We're going to build a machine tending cell: a six-axis collaborative arm with a work table, loading a lathe. The buyers are machining firms that run their lathes themselves and repair with their own fitters, so those people must reach the arm's boards and brakes without taking it apart. Plan on 500 cells a year. It's a premium product, but not a money-no-object one. We're a machine builder with machining, sheet metal and welding. We won't pay for large steel casting dies at this volume, and our tumbler only takes small pieces.

The work is sawn steel blanks, 100 mm across, 120 high and 7.4 kg. They come back 80 high with an 84 mm boss, at 3 kg. The table should hold at least 24, at a height where a person can load them by hand, so no more than 1 m. The lathe stands off the right-hand end, and the tool flange must get 1.5 m past that end at 1.2 m height. The lathe mustn't wait while the arm fetches the next blank. Payload is 25 kg including whatever grips the work, a quarter turn at full stretch may take 2 s, and placing must repeat within 0.1 mm. The flange is ISO 9409-1-50-4-M6.

People walk up to it while it runs, so it has to feel contact, show from all sides that it's live, and have a stop at the operator's place. Coolant drips everywhere: keep it off the floor and out of the arm, with no cables hanging along the arm. Floor space is 2.0 x 1.1 m, and it may be bolted down. Keep it under 550 kg without controller and work. The controller's case is 500 wide, 450 high and 500 deep, and belongs inside the table with air through it. There's single-phase 200 V at 2 kW, and air at 6 bar.

The designer's answer:

**1. What loads the arm**

A blank, a finished part and a hand of about 6 kg make 16.4 kg, but the rating is 25 kg. I size for 19 kg of work held 150 mm past the flange, with the arm level and stretched. The arm and hand beyond the shoulder are estimated at 70 kg, centred 1.04 m out. The shoulder axis, J2, therefore holds 70 × 9.81 × 1.04 + 19 × 9.81 × 2.03 ≈ 1,090 N m.

**2. Arm on the table, at the lathe's corner**

A separate pedestal would let arm and blanks shift against each other, so the arm stands on the table. From the middle of the 1,710 mm frame, a reach of 1,889 mm would end about 1.03 m past the right end. J1 therefore stands 213 mm from that end and 178 mm from the back. The flange then gets about 1.67 m past the end, and the farthest blank is 1.38 m from J1.

**3. Links that pass each other**

The links are 950 mm from J2 to J3 and 750 mm from J3 to J5. With both in one plane, the forearm would strike the upper arm when folding. The upper arm stands 245 mm to the side, which leaves about 105 mm at the forearm's root.

**4. One joint layout, with a different gear at J2**

Each joint has the same parts: torque sensor, hollow reducer, frameless motor, brake, two encoders and board round one cable bore. J1's strain wave reducer is rated 688 N m, too little for J2. J2 gets a cycloidal unit of 161 to 1, rated 1,225 N m, on the same motor and brake.

| Axis | Worst hold, N m | Drive rated / peak, N m |
|---|---|---|
| J1 | none, vertical axis | 1,096 / 1,534 |
| J2 | 1,090 | 1,225 / 1,900 |
| J3 | about 400 | 460 / 841 |
| J4 | about 105 | 144 / 403 |
| J5 | about 85 | 97 / 204 |
| J6 | about 10, one blank off centre | 97 / 204 |

- The holds from J3 outward are estimates. J3's is above its reducer's rating: 382 N m, with 586 allowed as the highest mean. J5's is only just under its own: 87 N m, with 140 allowed.
- J2's motor gives 13.5 × 161 × 0.75 = 1,630 N m lasting, so the reducer sets the rating. Its brake holds 12 × 161 = 1,930 N m.
- J2's weakest bolt circle is the sensor's hub. Twelve M10 on 92 mm, at 35 kN and friction 0.15, grip 2,900 N m, 1.5 times the peak.

**5. Feeling contact and repeating a position**

Motor current alone would hide light contact behind gear friction. A 42CrMo4 wheel with four gauged beams therefore sits on each reducer's output, read by two separate channels. An encoder on the output sees past the gear's wind-up. One step of its 20 bits is 2π × 1,889 / 2²⁰ = 0.011 mm at full reach.

**6. Two grippers, one visit**

A single gripper must put the finished part down before fetching a blank. Two three-jaw grippers at right angles swap them at the chuck. Each 63 mm piston, less its 24 mm rod, gives 1,600 N at 6 bar, or 533 N a jaw before friction. Toothed fingers hold the sawn blank. The others step in by (100 − 84) / 2 = 8 mm for the boss. In the grid, open fingers clear the next blank by about 15 mm.

**7. Hollow links with closed corners**

Welded tube would need many joints at each bend, and die casting needs the dies we won't buy. The links are sand cast in A356, with 7 to 10 mm walls and cores for the cable room. Six corners are cut off and closed by moulded ABS covers on foam gaskets. They let hands and tools reach most of the drives' rears and of the sensors' hub screws. Lip seals close the joints.

Cables and air hose run through the joints' tubes. The bundle is 23 mm in a 36 mm bore up to J3, and 16 mm in 17 mm beyond. Two couplings in the upper arm part the cables for service. A green lens round the base's neck shows that the arm is live.

**8. A table that carries the arm past its deck**

Bolting the arm to the 6 mm deck would make the sheet a spring. A 230 mm aluminium riser passes through a 236 mm hole to a 20 mm steel plate, which is bolted to the welded frame of 60 × 60 × 6 tube. The plate is milled loose and never welded, so its seat stays flat. J2's peak puts 4 × 1,900 / (8 × 0.2) = 4.75 kN on the most loaded of eight M12.

The table's weight resists tipping over its rear feet with about 337 × 9.81 × 0.405 = 1,340 N m, less than J2's peak. All four feet are therefore anchored.

The side panels fold in over the deck and are sealed to it. This makes a tray with a drain, though only 2 mm deep. The door opening is 564 mm wide and clears 540 mm above the shelf. Air enters low through the door and leaves high through the left panel.

**Making 500 a year**

- Base and five links: sand cast, then machined at seats and faces and painted.
- Covers and lens: injection moulded, with drafted walls; these tools are small.
- Housings, shafts, sensors, riser and tool flange: turned, with milling or drilling.
- Jaws, levers, fingers and gripper bracket: milled.
- Frame: sawn tube, welded.
- Deck, panels, door and shelf: laser cut, and bent where folded. They are too large for the tumbler, so the open edges of panels and door are broken by 0.3 mm instead.
- Bought: reducers, motors, brakes, encoders, bearings, seals, valve block, pendant, connectors, hinges and latch.

**Assembly and service**

1. Weld the frame; fit feet, arm plate, deck, grid and pendant holder.
2. Build each drive on the bench, from the reducer backward.
3. Fit lens and J1 drive to the base, and bolt it through the riser.
4. Add links and drives outward, feeding the harness through and tightening hub screws through the open corners; J6's go in from the front.
5. Couple and tie the harness, fit the socket plate under the riser, and close the corners.
6. Fit the hand, then shelf, panels and door; seal the rims.
7. Set each axis at its mastering holes and zero the torque sensors.

J1's joint board and brake are reached from below, the others through the covers, except J4's. Each torque sensor's own board is changed with the sensor. From J2 on, the links beyond a brake drop when it comes off, so two screw props with padded saddles and straps must come with the cell; they aren't in the model yet. Before J2's or J3's brake is undone, the arm is stretched level to the left and strapped down on both, one under the upper arm and one under the forearm, each about 330 mm high. Their 100 mm feet stand in two emptied holes of the grid, 740 and 1,265 mm left of J1, and so can't slide. With the work put down, a prop bears at most 70 × 9.81 × 1.04 / 0.74 ≈ 970 N, and each is to be rated 2,000 N. For the brakes of J4 to J6 the hand comes off, and the axis is first turned until what it carries hangs at rest. When a joint is parted, or the arm can't be driven to these places, the links beyond hang in slings from a hoist. From J2 on they weigh up to 70 kg; at J1 the shoulder and J2's drive come too, so hoist and slings must be rated for the whole arm and hand, 135 + 6 = 141 kg.

**Check against the brief**

| Target | Verdict |
|---|---|
| 24 blanks, height under 1 m | Met: 30 places, deck at 900 mm |
| 1.5 m past the table's end | Met: 1.67 m at 1.2 m height; wrist angles at the actual chuck to be tested |
| 25 kg payload | Motors hold it on every axis; J3's reducer runs above its rated torque when level, and J5's within 3% of it, so both lives must be calculated from the real load cycle, then tested |
| Quarter turn in 2 s | Met about J1 by estimate, but only where contact allows full speed: 90/80 + 1.4/2 = 1.8 s at 2 rad/s², which takes about 200 kg m² × 2 = 400 of its 1,534 N m; lifting with J2 is limited by the supply and to be tested |
| No wait for the next blank | Met by the double gripper; grip to be tested |
| Repeat within 0.1 mm | To be tested |
| Contact sensing | Feeling contact: to be tested. Slowing down near people: missed; at full stretch the flange moves at 1.4 × 1.89 = 2.6 m/s and nothing senses people before contact, so the controller must run slower near them. For that, safety laser scanners must watch the floor beyond the arm's reach too, far enough out that the arm has slowed before anyone is within it; their places and the slower speed have to be worked out |
| Visible from all sides, stop at the operator's place | Met: ring light, stop in the front panel and another on the pendant |
| ISO flange | Met: four M6 on 50 mm, 31.5 mm register, 6 mm pin |
| Coolant kept out of arm and off floor | Arm: to be tested. Floor: not shown; the deck is level, so a film stays on it, and the grid's holes need drain grooves. The drain's hose ends 100 mm above the floor, so the lathe's return must be led under it, and the gap to the lathe needs a drip tray |
| No cables along the arm | Met; twisting life in the 17 mm bores to be tested |
| 2.0 × 1.1 m | Met: 1,770 × 941 mm over feet and stop button |
| Under 550 kg | Met by estimate: 478 kg |
| Controller inside, with air | Case fits: 500 × 450 mm through a 564 × 540 mm opening; cooling to be tested |
| 200 V, 2 kW | Missed in the worst move: J2 alone takes 1,090 × 1.4 / 0.75 ≈ 2.0 kW before motor losses, so the controller must hold the six motors to 1.6 kW together, which slows the move and leaves 0.4 kW for the controller itself and the 24 V |
| 6 bar air | Met: the grippers' 1,600 N is reckoned at 6 bar, and the fittings bear 10 |
| Boards and brakes without dismantling | Joint boards and brakes: met on five axes, missed on J4, whose drive must come out; the elbow needs a covered opening behind it, with room to draw the brake off, which may make the elbow longer. Torque sensors' boards: missed, as they are changed with the sensors; they must unplug from the gauges and come off the harness, with the calibration stored at the sensor, and a way to J1's, beneath J2's motor, to J4's, deep in the forearm, and to J6's, under the tool flange, has to be worked out |
| Premium, within reason | Not costed; drives, sensors and castings must be priced before release |

Three weak spots remain. The supplier must confirm J2's 1,225 N m for a hollow unit. A whole drive or torque sensor can only be changed by parting the arm at its joint. The six axes have no hard stops, so the controller must guard the ranges with safety-rated limits, which are still to be designed.

Still open, and not yet in the model that follows:

- scanners round the table
- the elbow's opening for J4
- torque boards that come out alone
- the two screw props
- the safety-rated limits of the six axes
- the grid's drain grooves, the return under the drain and the drip tray

All six hold up the release: scanners, props and limits because someone could be hurt, the others because the brief demands that access and a dry floor.

design.py (build123d, millimetres) builds the pieces and their assembly, and ends with product, the parts list, where each made piece names the folder of its shop programs. Its other words: bodies: what moves as one, the first standing still; joins: how the copies of a body hold; joints: a tree, each at 0 in the pose drawn; stops: copies that meet at the end of a range; loops: pins that close a linkage; couples: gears, screws, belts and cables; cables: drawn only; order: each copy with the way it comes from, and how far; show: about six seconds of the product at work; stands: false if it is held, hung or bolted down; mounted: what a wall, door or bench holds; yearly: how many are made in a year; spec: the ratings, loads, sizes and flows of such a product; drives: what moves each axis; tools: tool points with their payload; tolerances: datums, sizes and fits that matter, by piece. Part 1 of 5:

FILE: design.py
import functools
import math
from bisect import bisect
from collections import Counter, defaultdict, namedtuple
from itertools import accumulate

from build123d import *


# ---------------------------------------------------------------- the arm's skeleton
J2_HEIGHT = 370  # above the foot
UPPER_ARM = 950
FOREARM = 750
ARM_OFFSET = 245  # the upper arm stands beside the plane of J1 and J4
WRIST_OFFSET = 185
FLANGE_REACH = 180  # J5 to the flange face
POSE = (-3, 48, 13.5, -14, -103, 165)  # J1 to J6, from the upper arm upright and the forearm level
TRAVEL = (360, 360, 540, 380, 360, 450)
SPEED = (80, 80, 120, 180, 180, 180)
PAYLOAD = 25  # the hand is part of it
SEAM = 2  # gap between two links at a joint

# ---------------------------------------------------------------- screws and fits
Thread = namedtuple("Thread", "pitch drill clear head key")
METRIC = {
    3: Thread(0.5, 2.5, 3.4, 5.5, 2.5),
    4: Thread(0.7, 3.3, 4.5, 7, 3),
    5: Thread(0.8, 4.2, 5.5, 8.5, 4),
    6: Thread(1, 5, 6.6, 10, 5),
    8: Thread(1.25, 6.8, 9, 13, 6),
    10: Thread(1.5, 8.5, 11, 16, 8),
    12: Thread(1.75, 10.2, 13.5, 18, 10),
    16: Thread(2, 14, 17.5, 24, 14),
}
BUTTON = {3: (5.7, 1.65, 2), 4: (7.6, 2.2, 2.5), 5: (9.5, 2.75, 3), 6: (10.5, 3.3, 4)}  # ISO 7380: head across, head high, key
RUN_OUT = 2.5  # pitches of drilled hole below a blind thread
SLIP, CLOSE = 0.08, 0.04  # play of a pilot in a turned or milled bore, and of one that meets a ground face
BOND = 0.05  # play of a bonded seat
LEAD_IN = 0.5
BOLTS, FIRST_BOLT = 12, 15  # screws on every joint circle, and the angle of the first
PILOT_HIGH = 3
DOWEL_LONG, DOWEL_HOLE = 12, 7
DOWEL_PLAY = 0.1  # where a pilot centres, the dowel only clocks
HUB_DOWEL_AT = 60  # between a sensor's hub and its reducer
TIGHT, SLIDE = 0.02, 0.03  # of a bearing's outer ring that is pressed, and of a ring that is pushed on by hand
JOURNAL_TIGHT = 0.015  # m5, under the thin inner ring of a rotor shaft's rear bearing
ZERO_HOLE, ZERO_DEEP, ZERO_BACK = 3, 4, 12  # for the mastering gauge: the holes on the two sides of a seam line up at the axis' zero

# ---------------------------------------------------------------- drives; all inside the links
# Hollow reducers, with input flange and motor pilot made to order. z = 0 is the flange's seat; face is the output
# above it, depth the body below it. torques are those of the data sheet, in N m: rated, highest mean, highest while speeding up.
# The four strain wave reducers are of the high torque series.
Reducer = namedtuple("Reducer", "size ratio efficiency torques od thick pcd m body depth face out_d out_pcd out_m bore shaft grams kind input bearing tail",
                     defaults=["strain wave", "wave generator", "crossed roller bearing", None])
REDUCER_50 = Reducer(50, 160, 0.6, (688, 1096, 1534), 212, 18, 195, 8, 176, 46, 32, 148, 92, 10, 60, 72, (10200, 3400, 900))
REDUCER_40 = Reducer(40, 160, 0.6, (382, 586, 841), 175, 14, 158, 6, 140, 40, 30, 118, 88, 6, 46, 56, (5400, 1850, 450))
REDUCER_32 = Reducer(32, 160, 0.6, (178, 281, 484), 147, 11, 132, 5, 115, 32.5, 25, 97, 72, 5, 36, 44, (3200, 960, 200))
REDUCER_25 = Reducer(25, 100, 0.65, (87, 140, 204), 115, 9, 102, 4, 90, 27.5, 21, 76, 57, 4, 29, 36, (1550, 520, 180))
# J2's is cycloidal, and its mean torque stays within the rated one. Its tail, across and long, is stepped down to pass the cover's seat.
REDUCER_125 = Reducer(125, 161, 0.75, (1225, 1225, 2450), 218, 23, 202, 8, 186, 46, 36, 156, 92, 10, 46, 64, (11200, 4300, 1150),
                      "cycloidal", "eccentric shaft", "angular contact main bearings", (176, 20))

# Torque sensors. z = 0 lies on the reducer's output; four beams between four curved windows join hub and rim. A pocket in each face
# of a beam leaves a thin web, which the peak torque shears by 400 to 600 microstrain; the beam's two flanks carry the tilting moment.
Sensor = namedtuple("Sensor", "size od thick pcd pilot spigot hub window beam pocket web dowel seal seal_od seal_wide")
SENSOR_50 = Sensor(50, 200, 18, 180, 164, 62, 106, 22, 22, 16, 2.4, 6, "Lip seal 200", 215, 8)
SENSOR_40 = Sensor(40, 165, 16, 148, 135, 62, 100, 12, 16, 12, 1.2, 6, "Lip seal 165", 178, 8)
SENSOR_32 = Sensor(32, 146, 14, 128, 110, 44, 83, 9, 14, 10, 0.8, 4, "Lip seal 146", 156, 7)
SENSOR_25 = Sensor(25, 108, 13, 96, 87, 36, 65, 7, 11, 8, 0.8, 4, "Lip seal 108", 118, 6)
SHOULDER_SENSOR = SENSOR_50._replace(seal="Shoulder lip seal", seal_od=220)  # J2's runs in a wider seal, whose seat lets the reducer's flange pass
BEAMS, SENSOR_RELIEF, PILOT_WALL = 4, 1, 2.5
FLANGE_PLAY, SEAL_STOP = 1, 0.75  # round a reducer's flange, on the diameter; the narrowest shoulder under a lip seal
GAUGE = (5, 4, 0.5)

# Frameless motors, stacked, wound and potted to order. From here on z runs backward from the reducer's rear face.
# The shaft's screws stand outside the magnets, so that shaft and rotor come off the reducer as one.
Motor = namedtuple("Motor", "od start stack gap bore overhang rim torque case pcd m shaft_pcd bell grams")
MOTOR_150 = Motor(150, 20, 38, 116, 94, 7.5, 4, 13.5, 158, 167, 4, 124, 82, (2350, 1010))
MOTOR_115 = Motor(115, 19, 28, 87, 66, 6.5, 3.5, 4.8, 122, 131, 4, 95, 56, (1020, 530))
MOTOR_70 = Motor(70, 17, 22, 51, 40, 5, 3, 1.5, 76, 83, 3, 57, 32, (305, 130))
MOTOR_SCREWS, MOTOR_FLANGE, SHAFT_FLANGE, INPUT_FACE, ROTOR_LIP, AIR_GAP = 6, 4, 3, 6, 1, 0.6
COIL_BACK, COIL_CLEAR = 1.5, 2  # the end windings stand back from the stator's bore, and clear of the housing
OVERLOAD = 2.8  # a motor's peak torque, in rated torques
PLUG, PLUG_POLES, PLUG_HOLES = (9, 11, 12), (4, 3.4), 17  # the motor's plug, screwed to the back of the brake
LEAD_HOLE, LEAD_BUSH, LEAD_THICK, LEAD_OUT = 6, (4.6, 4), 2, 3.5  # the motor's flat lead leaves through the housing's side, and passes outside the brake
EARTH_AT, EARTH_FLAT, EARTH_TAP = 40, 0.5, 7.5  # the M4 earth screw, on a flat of the motor's housing
LUG_WIDE, LUG_THICK, LUG_TUBE, LUG_FROM, LUG_LONG, LOCK_WASHER = 8, 1.6, 4.2, 7, 14, 0.5  # its ring terminal and washer

# What stands behind a motor, in two sizes. bearing carries the rotor shaft, tube_bearing the cable tube in that shaft's end.
Bearing = namedtuple("Bearing", "bore od wide kn grams")
Rear = namedtuple("Rear", "name wall_from wall bearing tube_bearing flats end tube tube_bore tube_long shaft_bore "
                          "brake brake_d brake_long brake_nm brake_m brake_screw brake_pcd brake_grams plug ring board sensor_board bar bundle")
LARGE = Rear("Large", 67.5, 12.5, Bearing(60, 78, 10, 11.4, (49, 58)), Bearing(40, 50, 6, 2.5, (11, 12)), 57, 56, 40, 36, 173, 46,
             "Large", 120, 20, 12, 4, 30, 104, (1050, 130), 51, 81, 112, 74, 12, 23)
SMALL = Rear("Small", 46, 9.5, Bearing(35, 47, 7, 4.7, (14, 16)), Bearing(20, 27, 4, 1, (2.7, 3.2)), 33, 32, 20, 17, 135, 24,
             "Small", 74, 18, 2, 3, 25, 64, (360, 51), 30, 46, 76, 48, 10, 16)
# J3's brake is shorter and has fewer springs, so that a stop spares its reducer.
ELBOW_REAR = LARGE._replace(wall_from=55.5, brake="Elbow", brake_long=16, brake_nm=6, brake_screw=25, brake_grams=(850, 104))
BRAKE_AT, POSTS_AT, BRAKE_SPIGOT = (60, 180, 300), (30, 150, 270), 2
BRAKE_DOWEL, BRAKE_DOWEL_AT = (3, 8), 330
# Two encoders: each ring has a hub with a set screw, and a reader of its own that is pegged to the brake.
RING_FROM, RING_HUB, RING_THICK, RINGS_APART, HUB_WALL = 0.5, 5, 3, 1, 5
READER, READER_FOOT, READER_HOLES, READER_PEG, READER_PEGS, READER_GAP = (13, 26), 4, 18, 2, 8, 0.6
READERS = {"motor encoder": (105, 9), "output encoder": (225, 13)}  # angle and height
BOARD, POST_HIGH, SENSOR_POST_HIGH, SENSOR_POSTS_AT = 1.6, 14, 3, (90, 270)
SOCKETS = {"battery": 17, "light": 56, "motor encoder": 124, "bus in": 173, "bus out": 206, "output encoder": 233, "brake": 251,
           "sensor": 292, "axis": 319, "thermistor": 339}  # angles on a joint board
SOCKET_INSET, SOCKET_HIGH, BOARD_SLOT = 5, 4, 8
BRIDGE, BRIDGE_POST, BRIDGE_NECK, BRIDGE_END = 2, 8, 6, 4  # the harness is tied to a bridge on each side of a joint
TIE_WIDE, TIE_THICK, TIE_HEAD = 3.6, 1.2, (4.6, 6.2, 6.4)
STANDOFF_FLATS, STUD, STUD_RELIEF = 5.5, 6, 0.75
BUS_D, AXIS_D, SENSOR_D, HOSE_D, EARTH_D, THIN = 4, 3, 2, 4, 2.5, 1.6  # cables
COUPLING_LONG, COUPLINGS_APART, COUPLING_TIE, COUPLING_WEB = 45, 32, 10, 54  # the harness parts in the upper arm's foot, at two couplings

# A joint's size: its parts, the link's wall that it is screwed to, the depth of the threads there, its screws' lengths,
# how far its cable tube reaches into the reducer's output, and the torque in N m at which its amplifier's peak current ends, if that comes first.
Size = namedtuple("Size", "reducer sensor motor rear wall tap flange_screw hub_screw rim_screw tube_in limit", defaults=[math.inf])
SIZE_50 = Size(REDUCER_50, SENSOR_50, MOTOR_150, LARGE, 24, 15, 30, 30, 20, 9.5)
SIZE_40 = Size(REDUCER_40, SENSOR_40, MOTOR_115, ELBOW_REAR, 21, 13.5, 25, 25, 20, 25.5)
SIZE_32 = Size(REDUCER_32, SENSOR_32, MOTOR_70, SMALL, 18, 11, 20, 20, 16, 11)
SIZE_25 = Size(REDUCER_25, SENSOR_25, MOTOR_70, SMALL, 16, 10.5, 16, 20, 16, 16)
SIZE_125 = SIZE_50._replace(reducer=REDUCER_125, sensor=SHOULDER_SENSOR, flange_screw=35, limit=1900)
SIZES = (SIZE_50, SIZE_125, SIZE_40, SIZE_32, SIZE_25, SIZE_25)

# ---------------------------------------------------------------- links
# Every link is bent in its own XY plane, the upper arm like a U and the others like an L. A row is one section: a point on the inside of the bend, a point
# on its outside, the half width along Z, and how full the outer half is (2 is an ellipse).
SHOULDER_ROWS = (
    (114, 156, -114, 156, 114, 2), (114, 142, -114, 105, 114, 2), (114, 130, -117, 40, 114, 2), (115, 123, -125, -25, 115, 2.1),
    (116, 120, -127, -72, 115, 2.3), (118, 118, -112, -110, 115, 2.5), (120, 116, -74, -131, 115, 2.4), (123, 115, -20, -134, 115, 2.2),
    (127, 114, 40, -125, 114, 2.1), (131, 114, 92, -116, 114, 2), (136, 114, 136, -114, 114, 2))
UPPER_ARM_ROWS = (
    (113, 99, -113, 99, 113, 2), (113, 92, -113, 72, 112, 2), (114, 87, -110, 42, 109, 2), (117, 83, -98, 12, 104, 2.2),
    (121, 80, -68, -20, 98, 2.4), (127, 78, -20, -47, 93, 2.5), (135, 77, 40, -66, 89, 2.4), (150, 76, 105, -74, 86, 2.2),
    (195, 73, 185, -75, 82, 2.1), (280, 69, 280, -75, 78, 2), (420, 63, 420, -78, 74, 2), (560, 59, 560, -83, 73, 2),
    (700, 57, 700, -89, 74, 2), (790, 59, 800, -95, 77, 2), (830, 63, 865, -98, 79, 2.2), (845, 69, 918, -96, 81, 2.5),
    (853, 77, 972, -80, 83, 2.7), (857, 85, 1013, -50, 85, 2.6), (858, 94, 1034, -10, 87, 2.3), (858, 103, 1040, 35, 90, 2.1),
    (857, 114, 1043, 82, 93, 2), (856, 126, 1044, 126, 94, 2))
ELBOW_ROWS = (
    (95, 129, -95, 129, 95, 2), (96, 121, -96, 85, 96, 2), (97, 113, -101, 35, 97, 2), (98, 107, -106, -15, 98, 2.1),
    (101, 102, -104, -55, 98, 2.2), (104, 99, -87, -86, 98, 2.3), (108, 97, -54, -102, 97, 2.3), (113, 95, -8, -105, 96, 2.2),
    (122, 93, 48, -100, 94, 2.1), (142, 90, 115, -92, 91, 2), (190, 86, 186, -86, 86, 2), (259, 83, 259, -83, 83, 2))
FOREARM_ROWS = (
    (65, 119, -65, 119, 65, 2), (65, 103, -65, 80, 65, 2), (66, 88, -65, 35, 66, 2), (68, 79, -65, -8, 67, 2.1),
    (71, 74, -58, -38, 68, 2.2), (75, 71, -42, -59, 68, 2.2), (80, 69, -15, -69, 68, 2.1), (88, 68, 25, -70, 68, 2),
    (105, 67, 80, -68, 67, 2), (160, 65, 155, -65, 65, 2), (280, 63, 280, -63, 63, 2), (400, 61, 400, -61, 61, 2), (440, 63, 440, -63, 63, 2),
    (470, 73, 470, -73, 73, 2), (501, 83, 501, -83, 83, 2))
WRIST_ROWS = (
    (65, 76, -65, 76, 65, 2), (65, 73, -65, 48, 65, 2), (65, 71, -65, 18, 65, 2), (66, 68, -63, -12, 65, 2), (67, 67, -55, -36, 65, 2.1),
    (68, 66, -39, -55, 65, 2.1), (71, 65, -14, -64, 65, 2), (75, 65, 18, -65, 65, 2), (81, 65, 52, -65, 65, 2), (90, 65, 90, -65, 65, 2))

ALONG_X, ALONG_Y, OVER = Rot(0, 90, 0), Rot(-90, 0, 0), Rot(180, 0, 0)
J1_FACE, J2_FACE, J3_FACE, J4_FACE, J5_FACE, J6_FACE = 240, 152, 125, 255, 115, 160  # where each driven link begins, along its axis
WRIST_FACE = 84  # the white wrist ends and the black flange housing begins

# An end of a link: its machined face with z pointing outward, its radius, its joint, what is screwed to it, the angle of its
# mastering hole, how a drive is turned in its bore, and how far that hole lies behind the face.
End = namedtuple("End", "at r size takes zero clock zero_back", defaults=[0, ZERO_BACK])
SHOULDER_FOOT = End(Pos(J2_HEIGHT - J1_FACE, 0, 0) * ALONG_X, 114, SIZE_50, "sensor", 180)
SHOULDER_MOUTH = End(Pos(0, J2_FACE - SEAM, 0) * ALONG_Y, 114, SIZE_125, "reducer", 270, 90, 64)  # its hole lies behind the thin sleeve
UPPER_ARM_FOOT = End(Pos(0, ARM_OFFSET - J2_FACE, 0) * ALONG_Y, 113, SIZE_125, "sensor", 270)
UPPER_ARM_HEAD = End(Pos(UPPER_ARM, ARM_OFFSET - J3_FACE, 0) * ALONG_Y, 94, SIZE_40, "sensor", 0)
ELBOW_SIDE = End(Pos(0, J3_FACE - SEAM, 0) * ALONG_Y, 95, SIZE_40, "reducer", 270, 90)
ELBOW_MOUTH = End(Pos(J4_FACE - SEAM, 0, 0) * ALONG_X, 83, SIZE_32, "reducer", 180)
FOREARM_ROOT = End(Pos(FOREARM - J4_FACE, 0, 0) * ALONG_X, 82, SIZE_32, "sensor", 0)
FOREARM_MOUTH = End(Pos(0, J5_FACE - SEAM, 0) * ALONG_Y, 65, SIZE_25, "reducer", 270, 90)
WRIST_SIDE = End(Pos(0, WRIST_OFFSET - J5_FACE, 0) * ALONG_Y, 65, SIZE_25, "sensor", 270)
WRIST_NOSE = End(Pos(WRIST_FACE, 0, 0) * ALONG_X, 65, SIZE_25, "housing", 180, 180)  # both angles hold for the flange housing
PILOT_DEEP, CORED_UNDER, CORE_FILLET, NOSE_PILOT = 4, 12, 3, 94
ARM_BRIDGES, ARM_EARTH = ((UPPER_ARM_FOOT, 90, 78), (UPPER_ARM_HEAD, -90, 59)), 82  # inside the upper arm, out from its axes

# A corner that is cut off and closed by a cover: two points on the cut, the seat's width and thickness, the
# screws' size and inset, and where they stand along half of the rim.
Corner = namedtuple("Corner", "a b lip thick m inset screws")
SHOULDER_CORNER = Corner((-115, 70), (45, -124), 20, 14, 4, 10, (0.12, 0.42, 0.8))
UPPER_FOOT_CORNER = Corner((-112, 50), (150, -75), 20, 14, 4, 10, (0.22, 0.6, 0.87))
UPPER_HEAD_CORNER = Corner((800, -95), (1040, 36), 20, 14, 4, 10, (0.1, 0.4, 0.85))
ELBOW_CORNER = Corner((-102, 30), (100, -94), 20, 14, 4, 10, (0.17, 0.5, 0.83))
FOREARM_CORNER = Corner((-65, 62), (70, -68), 15, 11, 3, 7.5, (0.17, 0.5, 0.83))  # wide enough to see all of J4's hub screws
WRIST_CORNER = Corner((-65, 52), (52, -65), 15, 11, 3, 7.5, (0.17, 0.5, 0.83))
COVER_WALL, COVER_DRAFT, BOSS_WALL = 3, 1, 2
GATE = (5, 2)  # wide and high: a flat on each moulding's rim, at which its gate is cut
GASKET, GASKET_SET, GASKET_INSET = 2, 1.3, 0.5  # closed-cell foam as cut, and as the rings under the screws let it be squeezed

Link = namedtuple("Link", "rows wall ends corners")
SHOULDER_LINK = Link(SHOULDER_ROWS, 10, (SHOULDER_FOOT, SHOULDER_MOUTH), (SHOULDER_CORNER,))
UPPER_ARM_LINK = Link(UPPER_ARM_ROWS, 8.5, (UPPER_ARM_FOOT, UPPER_ARM_HEAD), (UPPER_FOOT_CORNER, UPPER_HEAD_CORNER))
ELBOW_LINK = Link(ELBOW_ROWS, 9, (ELBOW_SIDE, ELBOW_MOUTH), (ELBOW_CORNER,))
FOREARM_LINK = Link(FOREARM_ROWS, 7, (FOREARM_ROOT, FOREARM_MOUTH), (FOREARM_CORNER,))
WRIST_LINK = Link(WRIST_ROWS, 7, (WRIST_SIDE, WRIST_NOSE), (WRIST_CORNER,))

# ---------------------------------------------------------------- base and light ring
BASE_R, BASE_WAIST, BASE_ROOM, BASE_MOUTH, BASE_FOOT = 114, 118, 104, 80, 40
BAND_R, BAND_FROM, BAND_TO = 123, 101, 117  # the raised band, with ribs above it
BAND_HOLLOW, BAND_RAMP, FOOT_TAPER = 5, 6, 5  # the band is cored out from inside, and the wall below it thickens toward the foot
RIBS, RIB_WIDE, RIB_TO = 18, 12, 184
LEDGE_R, LEDGE, NECK_R = 117, 196, 110.5  # the light ring stands on the ledge
LENS_WALL, LENS_R, LENS_TAPER, LENS_BED = 3, 116.2, 0.6, 0.5  # the last is the silicone between its lip and the neck
STRIP_WIDE, STRIP_THICK, STRIP_UP, LEDS = 12, 1.5, 16, 36
LIGHT_HOLE, LIGHT_HOLE_R, LIGHT_HOLE_LEAN, LIGHT_HOLE_LONG = 4, 112.8, 15, 40
WIRE_SEAL_IN, WIRE_SEAL_LONG = 6, 7  # it shuts that hole round the light's lead
FOOT_PCD, FOOT_BOLTS, FOOT_TAP, FOOT_DOWEL, FOOT_SLOT = 200, 8, 27, 10, 13
RISER, RISER_D, RISER_BORE = 30, 230, 136  # its height above the deck
BASE_ZERO = 180  # the angle of the base's mastering hole
PLATE_D, PLATE_FLANGE, PLATE_SPIGOT, PLATE_PCD, PLATE_RING = 166, 6, 8, 152, (131, 3)  # the socket plate, under the riser
SOCKET_HOLE, SOCKET_SQUARE, SOCKET_SCREWS, SOCKET_FLANGE, SOCKET_BACK = 42, 50.8, 39.7, 3.2, 24  # MIL-DTL-5015, shell 28
SIGNAL_AT, SIGNAL_HOLE, SIGNAL_SQUARE, SIGNAL_SCREWS = (44, 0), 26, 33.3, 27  # MIL-DTL-38999, shell 17
AIR_PORT, PLATE_EARTH = (28, -40), (-44, 0)
CELL, CELL_AT, CLIP_WIDE, CLIP_THICK, CLIP_HOLE = (14.5, 50.5), (0, 44), 10, 1.2, 13  # the encoders' cell, ER14505 of IEC 60086, in its clip

# ---------------------------------------------------------------- tool flange, ISO 9409-1-50-4-M6
ISO_PCD, ISO_BORE, ISO_BORE_DEEP, ISO_PIN, ISO_FACE, ISO_STEP = 50, 31.5, 6, 6, 63, 2
FLANGE_ROOM, FLANGE_WAY, ENTRY_APART = 9, 20, 8

# ---------------------------------------------------------------- double gripper
BRACKET_CENTRE, BRACKET_HALF, BRACKET_WIDE, BRACKET_BORE, BRACKET_FLOOR, BRACKET_WAY = 35, 46, 90, 44, 11, 18
CROSS_BORE_UP = 42
GRIPPER_D, GRIPPER_PILOT, GRIPPER_PCD, GRIPPER_SCREWS_AT, GRIPPER_DOWELS_AT = 90, 30, 76, (60, 180, 300), (85, 205)
CLOSING_AT, CLOSING_SCREW, CLOSING_TAP, SEAT_DOWEL_AT = (35, 155, 275), 60, 11, 120  # a gripper's own M4 screws, and its dowel to the bracket
CYLINDER_TOP, SUPPORT_TOP, HEAD_TOP = 38, 56, 84
HEAD_SLOT = 6
CYLINDER_BORE, CYLINDER_FLOOR, SPIGOT_FROM = 63, 6, 31
PISTON_FROM, PISTON_THICK, ROD_D, ROD_NECK, ROD_SEAL_AT, CAP_THICK = 13.5, 10, 24, 9, 37.5, 4
BIG_RING, ROD_RING, GROOVE_WIDE = (58, 3), (21, 2), {3: 4, 2: 2.65}  # O-rings, bore and cord
STROKE, RUNNING = 3, 0.1  # each way; play of the sliding parts
PIVOT_R, LEVER_ARM, LEVER_END, LEVER_HUB, LEVER_WAIST, LEVER_THICK, PIN = 24, 15, 8, 11, 5, 8, (5, 20)
LEVER_FLOOR, LEVER_ROOM, LEVER_FILLET = 44, 19, 2.1
JAWS, JAW_FROM, JAW_WIDE, JAW_HIGH = 3, 15.5, 16, 22
FINGER_THICK, FINGER_TO, FINGER_HOLES = 12, 118, (5.5, 16.5)
TEETH, TOOTH_PITCH, TOOTH_DEEP, TEETH_FROM = 12, 2, 0.8, 32  # 90 degree grooves across the fingers for the sawn blank
FINGER_STEP_FROM, FINGER_FILLET = 30, 6.5  # the second gripper reaches in to the turned part
PORT_FLAT, PORTS_UP, FITTING = 43, (8.3, 28.7), 16.7
VALVES, VALVES_UP, VALVE_HOLES = (72, 50, 52), 30, 60  # the valve block on the bracket's side
TOOL_PLUG, TOOL_PLUG_THREAD = (10, 20), 5  # M8 x 1

# ---------------------------------------------------------------- table; J1 stands at x = y = 0
DECK_TOP, DECK_THICK = 900, 6
FRAME_RIGHT, FRAME_BACK, FRAME_LONG, FRAME_WIDE = 213, 178, 1710, 870
TUBE, TUBE_WALL, TUBE_R = 60, 6, 9
FOOT_HIGH, FOOT_PLATE, LOW_RAIL = 60, 20, 100
ARM_PLATE, ARM_BAY, ARM_PLATE_WIDE, ARM_PLATE_FRONT, ARM_HOLE = 20, 306, 290, -160, 170
ARM_SEAT, ARM_SEAT_D, FOOT_WASHER = 0.5, 232, (13, 24, 2.5)  # the riser stands through the deck, on a milled seat
ARM_CLEAR, DECK_HOLE = 1, 236  # the arm plate stands clear of deck and rear rail, and the riser of the deck
BEARER, BEARER_BOLTS, BEARER_PITCH, BEARER_WASHER = (40, 15), 4, 78, (10.5, 20, 2)  # two flat bars in the frame carry the finished plate
RISER_HIGH, ARM_UNDER = RISER + DECK_THICK + ARM_CLEAR + ARM_SEAT, DECK_TOP - DECK_THICK - ARM_CLEAR - ARM_PLATE
BEAD = 3  # deck and rims make a tray, which is sealed round the riser and along the rims
DRAIN_AT, DRAIN_HOSE, DRAIN_LONG = (-1368, -560), 12, 24  # its drain
PANEL, PANEL_FROM, LONG_RIM, SIDE_RIM, MITRE = 2, 80, 58, 98, 1
EDGE_BREAK = 0.3  # on the cut edges of panels, door and grid plate, and round the links' machined faces
PANEL_SCREWS_UP, RIM_SCREWS, PANEL_EARTH = (200, 410, 620), (-775, -745, -250, 250, 745, 775), (-307, 750)
DOOR, DOOR_AT, DOOR_GAP, DOOR_LIP, DOOR_OPENS = (560, 565), (-472, 135), 2, 20, 120  # low in the front; it shuts on the lower rail
HINGE, HINGE_LEAF, HINGE_BARREL, HINGE_SPLIT, HINGE_HOLES, HINGES_UP = 50, 6, 13, 6, 30, (110, 455)
LATCH, LATCH_FLATS, LATCH_LONG, LATCH_SPINDLE, LATCH_CAM, LATCH_LAP = 19, 16, 7, 13, 35, 8
VENT, VENT_PITCH, VENTS, VENTS_UP = (8, 100), (20, 120), (20, 2), (200, 600)  # in through the door, out through the left panel
SHELF, SHELF_HOLE = 2, (-300, 0, 40)  # the controller's floor and its cable hole
BLANK_D, BLANK_HIGH, TURNED_D, TURNED_HIGH = 100, 120, 84, 80
GRID_FIRST, GRID_PITCH, GRID_COUNT, GRID_THICK, GRID_EDGE, GRID_PLAY = (-390, -25), (175, 130), (6, 5), 5, 70, 1
STAND_AT, STAND, STAND_SHEET, STAND_SCREWS = (-182, -398), (226, 300, 78), 3, (160, 220)
PENDANT_PLAY, PENDANT_TOP, PENDANT_STOP, PENDANT_BOSS = 2, 108, (40, 183), 54  # the pendant's stop stands on a boss at its far end
PENDANT_BACK, PENDANT_GRIP, LEAD_D, LEAD_COIL, LEAD_TURNS = 56, 36, 6, (190, 210), 6  # its 5 m of lead lie coiled under it
PENDANT_SOCKET, DECK_PORT, DECK_PORT_PITCH = (-62, -175), 16, 1.5  # socket and drain are screwed into the deck, each on its O-ring
STOP_AT, STOP_HOLE = (-1050, 780), 22.3  # a second stop, at the operator's place in the front panel: x and height
RIM_PLATE, RIM_PLATE_X, RIM_PLATES_Y, RIM_PLATE_HOLES, KNOB_HOLE = (56, 110, 1.5), 176, (-205, -355), 92, 22
TERMINALS_UP, TERMINALS_HOLES, WAYS, WAY_PITCH, TABLE_EARTH = 515, 140, 20, 6, 660  # on the leg beside the door, with the frame's earth screw

UP, DOWN = (Align.CENTER, Align.CENTER, Align.MIN), (Align.CENTER, Align.CENTER, Align.MAX)
CUT = Mode.SUBTRACT


# ================================================================ features that many pieces share
def polar(r, angle, z=0):
    return (r * math.cos(math.radians(angle)), r * math.sin(math.radians(angle)), z)


def on_circle(d, angles, z=0):
    return [polar(d / 2, a, z) for a in angles]


def bolt_circle(d, z=0, count=BOLTS, first=FIRST_BOLT):
    return on_circle(d, [first + k * 360 / count for k in range(count)], z)


def corners_of(across, along, z=0):
    return [(x * across / 2, y * along / 2, z) for x in (-1, 1) for y in (-1, 1)]


def chamfered(points):
    """The outline (r, z) of a turned section; a third number breaks that corner."""
    out = []
    for before, point, after in zip([points[-1], *points], points, [*points[1:], points[0]]):
        here = Vector(point[:2])
        ends = [here + (Vector(p[:2]) - here).normalized() * point[2] for p in (before, after)] if len(point) > 2 else [here]
        out += [(p.X, p.Y) for p in ends]
    return out


def half_section(points):
    with BuildSketch(Plane.XZ) as sketch:
        Polygon(*chamfered(points), align=None)
    return sketch.sketch


def ring_section(bore, od, low, high, edge=0.3):
    return [(bore / 2, low, edge), (od / 2, low, edge), (od / 2, high, edge), (bore / 2, high, edge)]


def turned(points):
    with BuildPart() as piece:
        revolve(half_section(points), Axis.Z)
    return piece.part


def sunk(d, deep):
    """A flat-bottomed hole at the current places."""
    Cylinder(d / 2, deep, align=DOWN, mode=CUT)


def drilled_for(m, deep):
    return deep + RUN_OUT * METRIC[m].pitch


def tapped(m, deep):
    """A blind thread at the current places, with its tap drill below it."""
    with BuildPart(mode=Mode.PRIVATE) as hole:
        Cylinder(m / 2, deep, align=DOWN)
        Cylinder(METRIC[m].drill / 2, drilled_for(m, deep), align=DOWN)
    add(hole.part, mode=CUT)


def reamed(d, deep):
    """A blind dowel hole at the current places, with its pilot drill below it."""
    with BuildPart(mode=Mode.PRIVATE) as hole:
        Cylinder(d / 2, deep, align=DOWN)
        Cylinder(d / 2 - 0.1, deep + 1, align=DOWN)
    add(hole.part, mode=CUT)


def zero_seat(r, angle, z):
    """A mastering hole's place on a round face, with z out of the metal."""
    return Rot(0, 0, angle) * Pos(r, 0, z) * ALONG_X


def zero_hole():
    """At the current places, on a curved skin."""
    with Locations((0, 0, 1)):
        sunk(ZERO_HOLE, ZERO_DEEP + 1)


def counterbore(m):
    return METRIC[m].head + (0.5 if m < 6 else 1), m + 0.5


# ================================================================ the links' skins
def even(rows, step):
    """Rows at even steps, on curves that pass through the given ones and never overshoot them."""
    gaps = [math.dist(a[2:4], b[2:4]) for a, b in zip(rows, rows[1:])]
    rates = [[(v - u) / h for u, v in zip(a, b)] for a, b, h in zip(rows, rows[1:], gaps)]
    slopes = [rates[0], *([2 * p * q / (p + q) if p * q > 0 else 0 for p, q in zip(a, b)] for a, b in zip(rates, rates[1:])), rates[-1]]
    run, out = [0, *accumulate(gaps)], []
    count = round(run[-1] / step)
    for i in range(count + 1):
        k = min(bisect(run, s := i * run[-1] / count), len(gaps)) - 1
        t, h = (s - run[k]) / gaps[k], gaps[k]
        out.append([(1 + 2 * t) * (1 - t) ** 2 * a + t * (1 - t) ** 2 * h * p + t * t * (3 - 2 * t) * b + t * t * (t - 1) * h * q
                    for a, b, p, q in zip(rows[k], rows[k + 1], slopes[k], slopes[k + 1])])
    return out


def arch(inner, outer, half, full):
    """The upper half of one section."""
    middle, reach, points = (inner + outer) / 2, (outer - inner) / 2, []
    for k in range(13):
        c, s = -math.cos(k * math.pi / 12), math.sin(k * math.pi / 12)
        n = full if c > 0 else 2
        points.append(middle + (reach * c + Vector(0, 0, half * s)) / (abs(c) ** n + abs(s) ** n) ** (1 / n))
    return Edge.make_spline(points, [Vector(0, 0, way * half * math.pi / 12) for way in (1, -1)], parameters=list(range(13)), scale=False)


@functools.cache
def skin(rows, wall=0):
    """A link's outer body, lofted through its rows; with a wall, the room inside it."""
    rows, arches = even(rows, rows[0][4] / 4), []
    for k, row in enumerate(rows):
        before, after = rows[max(k - 1, 0)], rows[min(k + 1, len(rows) - 1)]
        inward = [Vector(after[i + 1] - before[i + 1], before[i] - after[i]).normalized() * wall for i in (0, 2)]
        arches.append(arch(Vector(row[:2]) + inward[0], Vector(row[2:4]) - inward[1], row[4] - wall, row[5]))
    top = Shell.make_loft([Wire([a]) for a in arches]).face()
    return Solid(Shell([top, top.mirror(Plane.XY), *(Face(Wire([a, a.mirror(Plane.XY)])) for a in (arches[0], arches[-1]))]))


def seat_of(corner):
    """The plane of a cover's seat: x along the cut, y along the link's Z, z out of the link."""
    a, b = Vector(corner.a), Vector(corner.b)
    along = (b - a).normalized()
    return Plane((a + b) / 2, x_dir=along, z_dir=along.cross(Vector(0, 0, 1)))


@functools.cache
def cap(rows, corner, wall=0, above=0):
    """What lies beyond a cover's seat, standing on its cut."""
    plane = seat_of(corner).offset(above)
    return plane.to_local_coords(skin(rows, wall).split(plane, Keep.TOP))


@functools.cache
def rim(rows, corner, inset):
    """The outline of a cover's seat, drawn in by inset."""
    half = cap(rows, corner).faces().filter_by(Plane.XY)[0].edges().sort_by(Axis.Y)[-1]
    points = []
    for k in range(17):
        here, along = half.position_at(k / 16), half.tangent_at(k / 16)
        across = Vector(along.Y, -along.X)
        points.append(here + across * math.copysign(inset, -across.dot(here)))
    points = sorted(points, key=lambda p: p.X)
    return Edge.make_spline([*((p.X, p.Y) for p in points), *((p.X, -p.Y) for p in points[-2:0:-1])], periodic=True)


def rim_face(rows, corner, inset):
    return Face(Wire([rim(rows, corner, inset)]))


def cover_screws(rows, corner):
    spots = [rim(rows, corner, corner.inset).position_at(share / 2) for share in corner.screws]
    return [(round(p.X), side * round(p.Y)) for side in (1, -1) for p in spots]


def seat_depth(size):
    """From a link's mouth down to the seat of its reducer."""
    return size.reducer.face + size.sensor.thick - SEAM


def end_depth(end):
    return end.size.wall + (seat_depth(end.size) if end.takes == "reducer" else 0)


def cored_bore(end):
    return {"reducer": end.size.reducer.body, "housing": NOSE_PILOT}.get(end.takes, end.size.sensor.pilot) - CORED_UNDER


def reducer_bore(size):
    return size.reducer.body + CLOSE


def flange_bore(size):
    return min(size.reducer.od + FLANGE_PLAY, size.sensor.seal_od - 2 * SEAL_STOP)


def bore_section(size, top=0):
    """A reducer's seat, from the bore for its body up to the lead-in of its lip seal."""
    room, sensor, seat = flange_bore(size) / 2, size.sensor, top - seat_depth(size)
    return [(reducer_bore(size) / 2, seat, LEAD_IN), (room, seat), (room, top - sensor.seal_wide),
            (sensor.seal_od / 2, top - sensor.seal_wide), (sensor.seal_od / 2, top, LEAD_IN)]


def end_section(end):
    """What is bored out of a link's end."""
    if end.takes == "reducer":
        wall = [(reducer_bore(end.size) / 2, -end_depth(end) - 1), *bore_section(end.size)]
    elif end.takes == "housing":
        wall = [(NOSE_PILOT / 2, -end_depth(end) - 1), (NOSE_PILOT / 2, 0, LEAD_IN)]
    else:
        pilot, cored = end.size.sensor.pilot / 2, cored_bore(end) / 2
        wall = [(cored, -end_depth(end) - 1), (cored, -PILOT_DEEP), (pilot, -PILOT_DEEP), (pilot, 0, LEAD_IN)]
    return [(0, wall[0][1]), *wall, (wall[-1][0] + 1, 0), (wall[-1][0] + 1, 1), (0, 1)]


def end_screws(end):
    if end.takes == "reducer":
        return bolt_circle(end.size.reducer.pcd, -seat_depth(end.size))
    return bolt_circle(end.size.reducer.pcd if end.takes == "housing" else end.size.sensor.pcd)


def end_dowel(end):
    """Where a dowel clocks what is screwed to a link's end."""
    if end.takes == "reducer":
        return Rot(0, 0, end.clock) * Pos(end.size.reducer.pcd / 2, 0, -seat_depth(end.size))
    return Pos((end.size.reducer if end.takes == "housing" else end.size.sensor).pcd / 2, 0, 0)


def zero_seats(link):
    """A link's mastering holes, each where its ray from the joint's axis meets the skin."""
    seats = []
    for end in link.ends:
        if end.takes != "housing":
            near = end.at * zero_seat(end.r, end.zero, -end.zero_back)
            hits = [Plane(near).to_local_coords(p).Z for p, _ in skin(link.rows).find_intersection_points(Plane(near).location.z_axis)]
            seats.append(near * Pos(0, 0, round(min(hits, key=abs), 1)))
    return seats


def link_room(link):
    """The hollow of a link, up to its end walls and cover seats."""
    with BuildPart() as room:
        add(skin(link.rows, link.wall))
        for corner in link.corners:
            split(bisect_by=seat_of(corner).offset(-corner.thick), keep=Keep.BOTTOM)
        for end in link.ends:
            with Locations(end.at * Pos(0, 0, -end_depth(end))):
                Cylinder(end.r + 20, end_depth(end) + 20, align=UP, mode=CUT)
        fillet(room.faces().filter_by(GeomType.PLANE).edges(), CORE_FILLET)
    return room.part


def link_casting(link, threads=()):
    room, zeros = link_room(link), zero_seats(link)
    with BuildPart() as casting:
        add(skin(link.rows))
        for corner in link.corners:
            split(bisect_by=seat_of(corner), keep=Keep.BOTTOM)
        for end in link.ends:
            with Locations(end.at):
                Box(2.4 * end.r, 2.4 * end.r, 20, align=UP, mode=CUT)
        add(room, mode=CUT)
        for corner in link.corners:
            seat = seat_of(corner)
            extrude(seat * rim_face(link.rows, corner, corner.lip), corner.thick + 1, dir=-seat.z_dir, mode=CUT)
            with Locations(*(seat.location * Pos(p) for p in cover_screws(link.rows, corner))):
                tapped(corner.m, 2 * corner.m)
        for end in link.ends:
            m, sensor = end.size.reducer.m, end.size.sensor
            revolve(end.at * half_section(end_section(end)), Plane(end.at).location.z_axis, mode=CUT)
            with Locations(*(end.at * Pos(p) for p in end_screws(end))):
                tapped(m, end.size.tap)
            with Locations(end.at * end_dowel(end)):
                sunk(sensor.dowel + DOWEL_PLAY, DOWEL_HOLE) if end.takes == "sensor" else sunk(sensor.dowel, DOWEL_HOLE)
        with Locations(*zeros):
            zero_hole()
        for at, m, deep in threads:
            with Locations(at):
                tapped(m, deep)
    return casting.part


def inner_face(end):
    return end.at * Pos(0, 0, -end_depth(end)) * OVER


def bridge_posts(rear, z=0):
    return on_circle(rear.brake_pcd, POSTS_AT[:2], z)


def arm_bridges():
    """Where the upper arm's two bridges stand, their tongues toward its axes."""
    return [inner_face(end) * Rot(0, 0, turn) * Pos(0, -out - bridge_posts(LARGE)[0][1], 0) for end, turn, out in ARM_BRIDGES]


def arm_earth():
    return inner_face(UPPER_ARM_FOOT) * Pos(ARM_EARTH, 0, 0) * Rot(0, 0, 180)


def upper_arm_threads():
    return [*((at * Pos(p), 3, STUD + 1) for at in arm_bridges() for p in bridge_posts(LARGE)), (arm_earth(), 4, EARTH_TAP)]


def make_shoulder():
    return link_casting(SHOULDER_LINK)


def make_upper_arm():
    return link_casting(UPPER_ARM_LINK, upper_arm_threads())


def make_elbow():
    return link_casting(ELBOW_LINK)


def make_forearm():
    return link_casting(FOREARM_LINK)


def make_wrist():
    return link_casting(WRIST_LINK)


# ================================================================ covers and gaskets
def well_d(m):
    return BUTTON[m][0] + 0.8


def screw_wells(m, spots, floor, high):
    """The drafted recesses of a moulding's screws, with the holes through their floors."""
    grow = high * math.tan(math.radians(COVER_DRAFT))
    with BuildPart() as wells:
        with Locations(*((p[0], p[1], floor) for p in spots)):
            Cone(well_d(m) / 2, well_d(m) / 2 + grow, high, align=UP)
            Cylinder(METRIC[m].clear / 2, COVER_WALL, align=DOWN)
    return wells.part


def cover_wells(rows, corner):
    return screw_wells(corner.m, cover_screws(rows, corner), COVER_WALL, 60)


def cover_room(rows, corner):
    """The inside of a cover, less a boss round each screw that runs into the wall."""
    wide = well_d(corner.m) + 2 * BOSS_WALL
    with BuildPart() as room:
        add(cap(rows, corner, COVER_WALL, GASKET_SET))
        with BuildSketch(Plane.XY.offset(-1)):
            for x, y in cover_screws(rows, corner):
                outward = rim(rows, corner, 0).closest_points(Vertex(x, y, 0))[0] - Vector(x, y)
                SlotCenterPoint(Vector(x, y) + outward, (x, y), wide)
        extrude(amount=70, taper=-COVER_DRAFT, mode=CUT)
    return room.part


def stop_ring_d(m):
    return METRIC[m].clear + 2.5


def stop_rings(rows, corner):
    """Under each screw a ring stands through the gasket on the casting."""
    with BuildPart() as rings:
        with Locations(*cover_screws(rows, corner)):
            Cylinder(stop_ring_d(corner.m) / 2, GASKET_SET, align=DOWN)
            sunk(METRIC[corner.m].clear, GASKET_SET)
    return rings.solids()


def gate_flat():
    """At the current places, on a rim that looks along y."""
    Box(GATE[0], 1.5, GATE[1], align=(Align.CENTER, Align.MAX, Align.MIN))


def cover_gate(rows, corner):
    half = cap(rows, corner, 0, GASKET_SET).faces().filter_by(Plane.XY)[0].edges().sort_by(Axis.Y)[-1]
    widest = max((half.position_at(k / 100) for k in range(101)), key=lambda p: p.Y)
    return round(widest.X), round(widest.Y + 0.2, 1), 0


def cover(rows, corner):
    room, wells, rings = cover_room(rows, corner), cover_wells(rows, corner), stop_rings(rows, corner)
    with BuildPart() as shell:
        add(cap(rows, corner, 0, GASKET_SET))
        with Locations(cover_gate(rows, corner)):
            gate_flat()
        add(room, mode=CUT)
        add(wells, mode=CUT)
        add(rings)
    return shell.part


def gasket_hole(m):
    return stop_ring_d(m) + 0.5


def gasket(rows, corner):
    outside, inside = rim_face(rows, corner, GASKET_INSET), rim_face(rows, corner, corner.lip)
    with BuildPart() as sheet:
        with BuildSketch():
            add(outside)
            add(inside, mode=CUT)
            with Locations(*cover_screws(rows, corner)):
                Circle(gasket_hole(corner.m) / 2, mode=CUT)
        extrude(amount=GASKET)
    return sheet.part


def make_shoulder_cover():
    return cover(SHOULDER_ROWS, SHOULDER_CORNER)


def make_upper_arm_foot_cover():
    return cover(UPPER_ARM_ROWS, UPPER_FOOT_CORNER)


def make_upper_arm_head_cover():
    return cover(UPPER_ARM_ROWS, UPPER_HEAD_CORNER)


def make_elbow_cover():
    return cover(ELBOW_ROWS, ELBOW_CORNER)


def make_forearm_cover():
    return cover(FOREARM_ROWS, FOREARM_CORNER)


def make_wrist_cover():
    return cover(WRIST_ROWS, WRIST_CORNER)


def make_shoulder_gasket():
    return gasket(SHOULDER_ROWS, SHOULDER_CORNER)


def make_upper_arm_foot_gasket():
    return gasket(UPPER_ARM_ROWS, UPPER_FOOT_CORNER)


def make_upper_arm_head_gasket():
    return gasket(UPPER_ARM_ROWS, UPPER_HEAD_CORNER)


def make_elbow_gasket():
    return gasket(ELBOW_ROWS, ELBOW_CORNER)


def make_forearm_gasket():
    return gasket(FOREARM_ROWS, FOREARM_CORNER)


def make_wrist_gasket():
    return gasket(WRIST_ROWS, WRIST_CORNER)


LENS_GATE = (0, LENS_R + 0.1, 0)


# ================================================================ base, light ring and riser
def base_outside():
    top = J1_FACE - SEAM
    return [(BASE_R, 0), (BASE_WAIST - 1.5, BAND_FROM - 5), (BAND_R - 0.3, BAND_FROM), (BAND_R, (BAND_FROM + BAND_TO) / 2), (BAND_R - 0.3, BAND_TO),
            (BASE_WAIST + 0.6, BAND_TO + 4), (LEDGE_R, LEDGE), (NECK_R, LEDGE), (NECK_R, top, LEAD_IN)]


def base_room():
    """The cored hollow, from the ring that the foot's bolts go into up to the reducer's seat."""
    under = J1_FACE - SEAM - seat_depth(SIZE_50) - SIZE_50.wall
    band = [(BASE_ROOM, BAND_FROM - BAND_RAMP), (BASE_ROOM + BAND_HOLLOW, BAND_FROM), (BASE_ROOM + BAND_HOLLOW, BAND_TO), (BASE_ROOM, BAND_TO + BAND_RAMP)]
    return [(BASE_MOUTH, BASE_FOOT, 3), (BASE_ROOM - FOOT_TAPER, BASE_FOOT + 6, 5), *band, (BASE_ROOM, under, 5), (reducer_bore(SIZE_50) / 2, under)]

def base_ribs():
    with BuildPart() as rib:
        for z, out, wide in ((BAND_TO - 1, BAND_R - 0.6, RIB_WIDE), (RIB_TO, BAND_R - 3, RIB_WIDE - 4)):
            with BuildSketch(Plane.XY.offset(z)):
                with Locations((out, 0)):
                    RectangleRounded(10, wide, 2, align=(Align.MAX, Align.CENTER))
        loft()
    return [Rot(0, 0, (k + 0.5) * 360 / RIBS) * rib.part for k in range(RIBS)]


def foot_bolts(z=0):
    return bolt_circle(FOOT_PCD, z, FOOT_BOLTS, 180 / FOOT_BOLTS)


def foot_dowels(z=0):
    return on_circle(FOOT_PCD, (0, 180), z)


def light_hole():
    return Pos(LIGHT_HOLE_R, 0, LEDGE) * Rot(0, LIGHT_HOLE_LEAN, 0)


def base_dowel():
    return Pos(REDUCER_50.pcd / 2, 0, J1_FACE - SEAM - seat_depth(SIZE_50))


def base_zero():
    return zero_seat(LEDGE_R + 0.2, BASE_ZERO, LEDGE - ZERO_BACK)


def foot_slot(at):
    """The second of the foot's two dowels stands in a slot."""
    with BuildSketch() as slot:
        with Locations(at[:2]):
            SlotOverall(FOOT_SLOT, FOOT_DOWEL + CLOSE)
    return slot.sketch


def make_base():
    top, ribs, slot = J1_FACE - SEAM, base_ribs(), foot_slot(foot_dowels()[1])
    with BuildPart() as base:
        revolve(half_section([*base_outside(), *bore_section(SIZE_50, top)[::-1], *base_room()[::-1], (BASE_MOUTH, 0)]), Axis.Z)
        add(ribs)
        with Locations(*bolt_circle(REDUCER_50.pcd, top - seat_depth(SIZE_50))):
            tapped(REDUCER_50.m, SIZE_50.tap)
        with Locations(*(Pos(p) * OVER for p in foot_bolts())):
            tapped(12, FOOT_TAP)
        with Locations(Pos(foot_dowels()[0]) * OVER):
            reamed(FOOT_DOWEL, FOOT_DOWEL + 1)
        extrude(slot, FOOT_DOWEL + 1, mode=CUT)
        with Locations(base_dowel()):
            sunk(SENSOR_50.dowel, DOWEL_HOLE)
        with Locations(base_zero()):
            zero_hole()
        with Locations(light_hole() * Pos(0, 0, 1)):  # for the light ring's lead
            sunk(LIGHT_HOLE, LIGHT_HOLE_LONG + 4)
    return base.part


def lens_section():
    high, inner = J1_FACE - SEAM - LEDGE, LENS_R - LENS_WALL
    return [(inner, 0), (LENS_R, 0), (LENS_R - LENS_TAPER, high, 1), (NECK_R + LENS_BED, high), (NECK_R + LENS_BED, high - LENS_WALL), (inner - LENS_TAPER, high - LENS_WALL)]


def make_light_ring_lens():
    """One seamless ring, which goes over the neck before the shoulder does."""
    with BuildPart() as ring:
        revolve(half_section(lens_section()), Axis.Z)
        with Locations(LENS_GATE):
            gate_flat()
    return ring.part


def make_wire_seal():  # drawn free: 0.4 larger than its hole
    return turned(ring_section(THIN, LIGHT_HOLE + 0.4, -WIRE_SEAL_LONG, 0, 0.4))


def make_led_strip():
    with BuildPart() as strip:
        with BuildSketch(Plane.XZ.rotated((0, 0, 2))):
            with Locations((NECK_R + 0.05, 0)):
                Rectangle(STRIP_THICK / 2, STRIP_WIDE, align=Align.MIN)
        revolve(axis=Axis.Z, revolution_arc=356)
        with Locations((0, 0, STRIP_WIDE / 2)):
            with PolarLocations(NECK_R + STRIP_THICK - 0.5, LEDS, start_angle=180 / LEDS):
                Box(1, 5, 5)
    return strip.part


def riser_section():
    return ring_section(RISER_BORE, RISER_D, 0, RISER_HIGH, 1)


def plate_screws(z=0):
    return bolt_circle(PLATE_PCD, z, 6, 0)


def make_riser():
    with BuildPart() as riser:
        revolve(half_section(riser_section()), Axis.Z)
        with Locations(*foot_bolts()):
            Hole(METRIC[12].clear / 2)
        with Locations(*foot_dowels(RISER_HIGH), *(Pos(p) * OVER for p in foot_dowels())):
            reamed(FOOT_DOWEL, FOOT_DOWEL + 1)
        with Locations(*(Pos(p) * OVER for p in plate_screws())):
            tapped(4, 8)
    return riser.part


PLATE_THICK, PLATE_SEAL_AT = PLATE_FLANGE + PLATE_SPIGOT, PLATE_FLANGE + PLATE_SPIGOT / 2


def groove(r, ring, middle):
    """An O-ring's groove in a round face of radius r, going up."""
    half = GROOVE_WIDE[ring[1]] / 2
    return [(r, middle - half), (ring[0] / 2, middle - half), (ring[0] / 2, middle + half), (r, middle + half)]


def socket_plate_section():
    r, spigot, hole = PLATE_D / 2, (RISER_BORE - RUNNING) / 2, SOCKET_HOLE / 2
    return [(hole, 0, LEAD_IN), (r, 0, LEAD_IN), (r, PLATE_FLANGE, LEAD_IN), (spigot, PLATE_FLANGE), *groove(spigot, PLATE_RING, PLATE_SEAL_AT),
            (spigot, PLATE_THICK, LEAD_IN), (hole, PLATE_THICK, LEAD_IN)]


def socket_screws(z=0):
    return corners_of(SOCKET_SCREWS, SOCKET_SCREWS, z)


def signal_screws(z=0):
    return [(SIGNAL_AT[0] + x, SIGNAL_AT[1] + y, z) for x, y, _ in corners_of(SIGNAL_SCREWS, SIGNAL_SCREWS)]


def clip_screw(z=0):
    return CELL_AT[0], CELL_AT[1] - CLIP_HOLE, z


def make_socket_plate():  # it is lowered on the harness' loop, and opens the way to the cell and to J1's board and brake
    with BuildPart() as lid:
        revolve(half_section(socket_plate_section()), Axis.Z)
        with Locations(*plate_screws()):
            Hole(METRIC[4].clear / 2)
        with Locations(*(Pos(p) * OVER for p in [*socket_screws(), *signal_screws()])):
            tapped(3, 6.5)
        with Locations(SIGNAL_AT):
            Hole(SIGNAL_HOLE / 2)
        with Locations(AIR_PORT):
            Hole(2.5)
        with Locations((*PLATE_EARTH, PLATE_THICK), clip_screw(PLATE_THICK)):
            tapped(4, EARTH_TAP)
    return lid.part


CELL_UP = CLIP_THICK + CELL[0] / 2


def make_encoder_cell():
    d, long = CELL
    return turned([(0, -long / 2), (d / 2, -long / 2, 0.8), (d / 2, long / 2, 0.8), (0, long / 2)])


def make_cell_clip():  # drawn closed
    with BuildPart() as clip:
        with BuildSketch(Plane.XZ):
            Rectangle(CLIP_HOLE + CLIP_WIDE / 2, 2 * CLIP_THICK, align=Align.MIN)
            with Locations((0, CELL_UP)):
                Circle(CELL_UP)
                Circle(CELL[0] / 2, mode=CUT)
        extrude(amount=CLIP_WIDE / 2, both=True)
        with Locations((CLIP_HOLE, 0)):
            Hole(METRIC[4].clear / 2)
    return clip.part


def make_arm_socket():
    """z = 0 lies on the plate, with the flange's own gasket; the cores are potted in its back."""
    shell = SOCKET_HOLE / 2 - 0.5
    with BuildPart() as body:
        revolve(half_section([(0, -SOCKET_BACK), (shell, -SOCKET_BACK, 1), (shell, 0), (22.2, 0), (22.2, 22, 1), (18.5, 22), (18.5, 8), (0, 8)]), Axis.Z)
        with BuildSketch():
            RectangleRounded(SOCKET_SQUARE, SOCKET_SQUARE, 5)
            with Locations(*socket_screws()):
                Circle(METRIC[3].clear / 2, mode=CUT)
        extrude(amount=SOCKET_FLANGE)
    return body.part


def make_signal_socket():
    shell = SIGNAL_HOLE / 2 - 0.5
    with BuildPart() as body:
        revolve(half_section([(0, -SOCKET_BACK), (shell, -SOCKET_BACK, 1), (shell, 0), (15, 0), (15, 20, 1), (12.5, 20), (12.5, 8), (0, 8)]), Axis.Z)
        with BuildSketch():
            RectangleRounded(SIGNAL_SQUARE, SIGNAL_SQUARE, 3)
            with Locations(*corners_of(SIGNAL_SCREWS, SIGNAL_SCREWS)):
                Circle(METRIC[3].clear / 2, mode=CUT)
        extrude(amount=SOCKET_FLANGE)
    return body.part


# ================================================================ joints
def sensor_section(size):
    sensor, bore = size.sensor, size.rear.tube_bore / 2
    spigot, pilot, top = (sensor.spigot - CLOSE) / 2, (sensor.pilot - SLIP) / 2, sensor.thick
    return [(bore, -PILOT_HIGH, LEAD_IN), (spigot, -PILOT_HIGH, LEAD_IN), (spigot, 0), (sensor.hub / 2, 0), (sensor.hub / 2, SENSOR_RELIEF),
            (sensor.od / 2, SENSOR_RELIEF, 1), (sensor.od / 2, top, 0.3), (pilot, top), (pilot, top + PILOT_HIGH, LEAD_IN),
            (sensor.pilot / 2 - PILOT_WALL, top + PILOT_HIGH), (sensor.pilot / 2 - PILOT_WALL, top), (bore, top, LEAD_IN)]


def window_arc(sensor):
    """The middle line of a sensor's window: its radius, and the angle from a beam to its end."""
    r = (sensor.hub / 2 + sensor.pilot / 2 - PILOT_WALL) / 2
    return r, math.degrees(math.asin((sensor.beam + sensor.window) / 2 / r))


def sensor_posts(rear, z=0):
    return on_circle((rear.sensor_board + rear.tube) / 2, SENSOR_POSTS_AT, z)


def pocket_deep(sensor):
    return (sensor.thick - SENSOR_RELIEF - sensor.web) / 2


def webs(sensor, z=0):
    return bolt_circle(2 * window_arc(sensor)[0], z, BEAMS, 0)


def hub_dowel(size, z=0):
    return polar(size.reducer.out_pcd / 2, HUB_DOWEL_AT, z)


def torque_sensor(size, tapped_rim=False):
    """Its rim is screwed to the next link from behind, or is tapped for the tool flange."""
    sensor, m = size.sensor, size.reducer.m
    r, start = window_arc(sensor)
    with BuildPart() as wheel:
        revolve(half_section(sensor_section(size)), Axis.Z)
        with BuildSketch():
            for k in range(BEAMS):
                SlotArc(CenterArc((0, 0), r, k * 360 / BEAMS + start, 360 / BEAMS - 2 * start), sensor.window)
        extrude(amount=sensor.thick, mode=CUT)
        with Locations(*webs(sensor, sensor.thick), *(Pos(p) * OVER for p in webs(sensor, SENSOR_RELIEF))):
            sunk(sensor.pocket, pocket_deep(sensor))
        with Locations(*bolt_circle(size.reducer.out_pcd)):
            Hole(METRIC[size.reducer.out_m].clear / 2)
        with Locations(*(Pos(p) * OVER for p in bolt_circle(sensor.pcd, SENSOR_RELIEF))):
            Hole(m / 2) if tapped_rim else CounterBoreHole(METRIC[m].clear / 2, counterbore(m)[0] / 2, counterbore(m)[1])
        with Locations((sensor.pcd / 2, 0, sensor.thick), Pos(hub_dowel(size)) * OVER):
            reamed(sensor.dowel, DOWEL_LONG / 2)
        with Locations(*sensor_posts(size.rear, sensor.thick)):
            tapped(3, 7)
    return wheel.part


def make_torque_sensor_50():
    return torque_sensor(SIZE_50)


def make_torque_sensor_40():
    return torque_sensor(SIZE_40)


def make_torque_sensor_32():
    return torque_sensor(SIZE_32)


def make_torque_sensor_25():
    return torque_sensor(SIZE_25)


def make_flange_torque_sensor():
    return torque_sensor(SIZE_25, tapped_rim=True)


def motor_screws(pcd, z=0):
    return bolt_circle(pcd, z, MOTOR_SCREWS, 180 / MOTOR_SCREWS)


def flange_r(motor, pcd):
    return pcd / 2 + motor.m


def wall_end(rear):
    return rear.wall_from + rear.wall


def brake_end(rear):
    return wall_end(rear) + rear.brake_long


def shaft_end(rear):
    return brake_end(rear) + RING_FROM + RING_HUB + RING_THICK


def brake_dowel(rear, z=0):
    return polar(rear.brake_pcd / 2, BRAKE_DOWEL_AT, z)


def motor_housing_section(size):
    """One bore takes the rear bearing, which floats in it, and the brake's spigot."""
    motor, rear = size.motor, size.rear
    seat, room, stack_end = (motor.od + BOND) / 2, motor.od / 2 - motor.rim + COIL_CLEAR, motor.start + motor.stack
    bearing, end = rear.bearing.od / 2, wall_end(rear)
    return [(seat, 0, LEAD_IN), (flange_r(motor, motor.pcd), 0, 0.3), (flange_r(motor, motor.pcd), MOTOR_FLANGE, 0.3), (motor.case / 2, MOTOR_FLANGE),
            (motor.case / 2, end, LEAD_IN), (bearing, end, LEAD_IN), (bearing, rear.wall_from, LEAD_IN), (room, rear.wall_from), (room, stack_end), (seat, stack_end)]
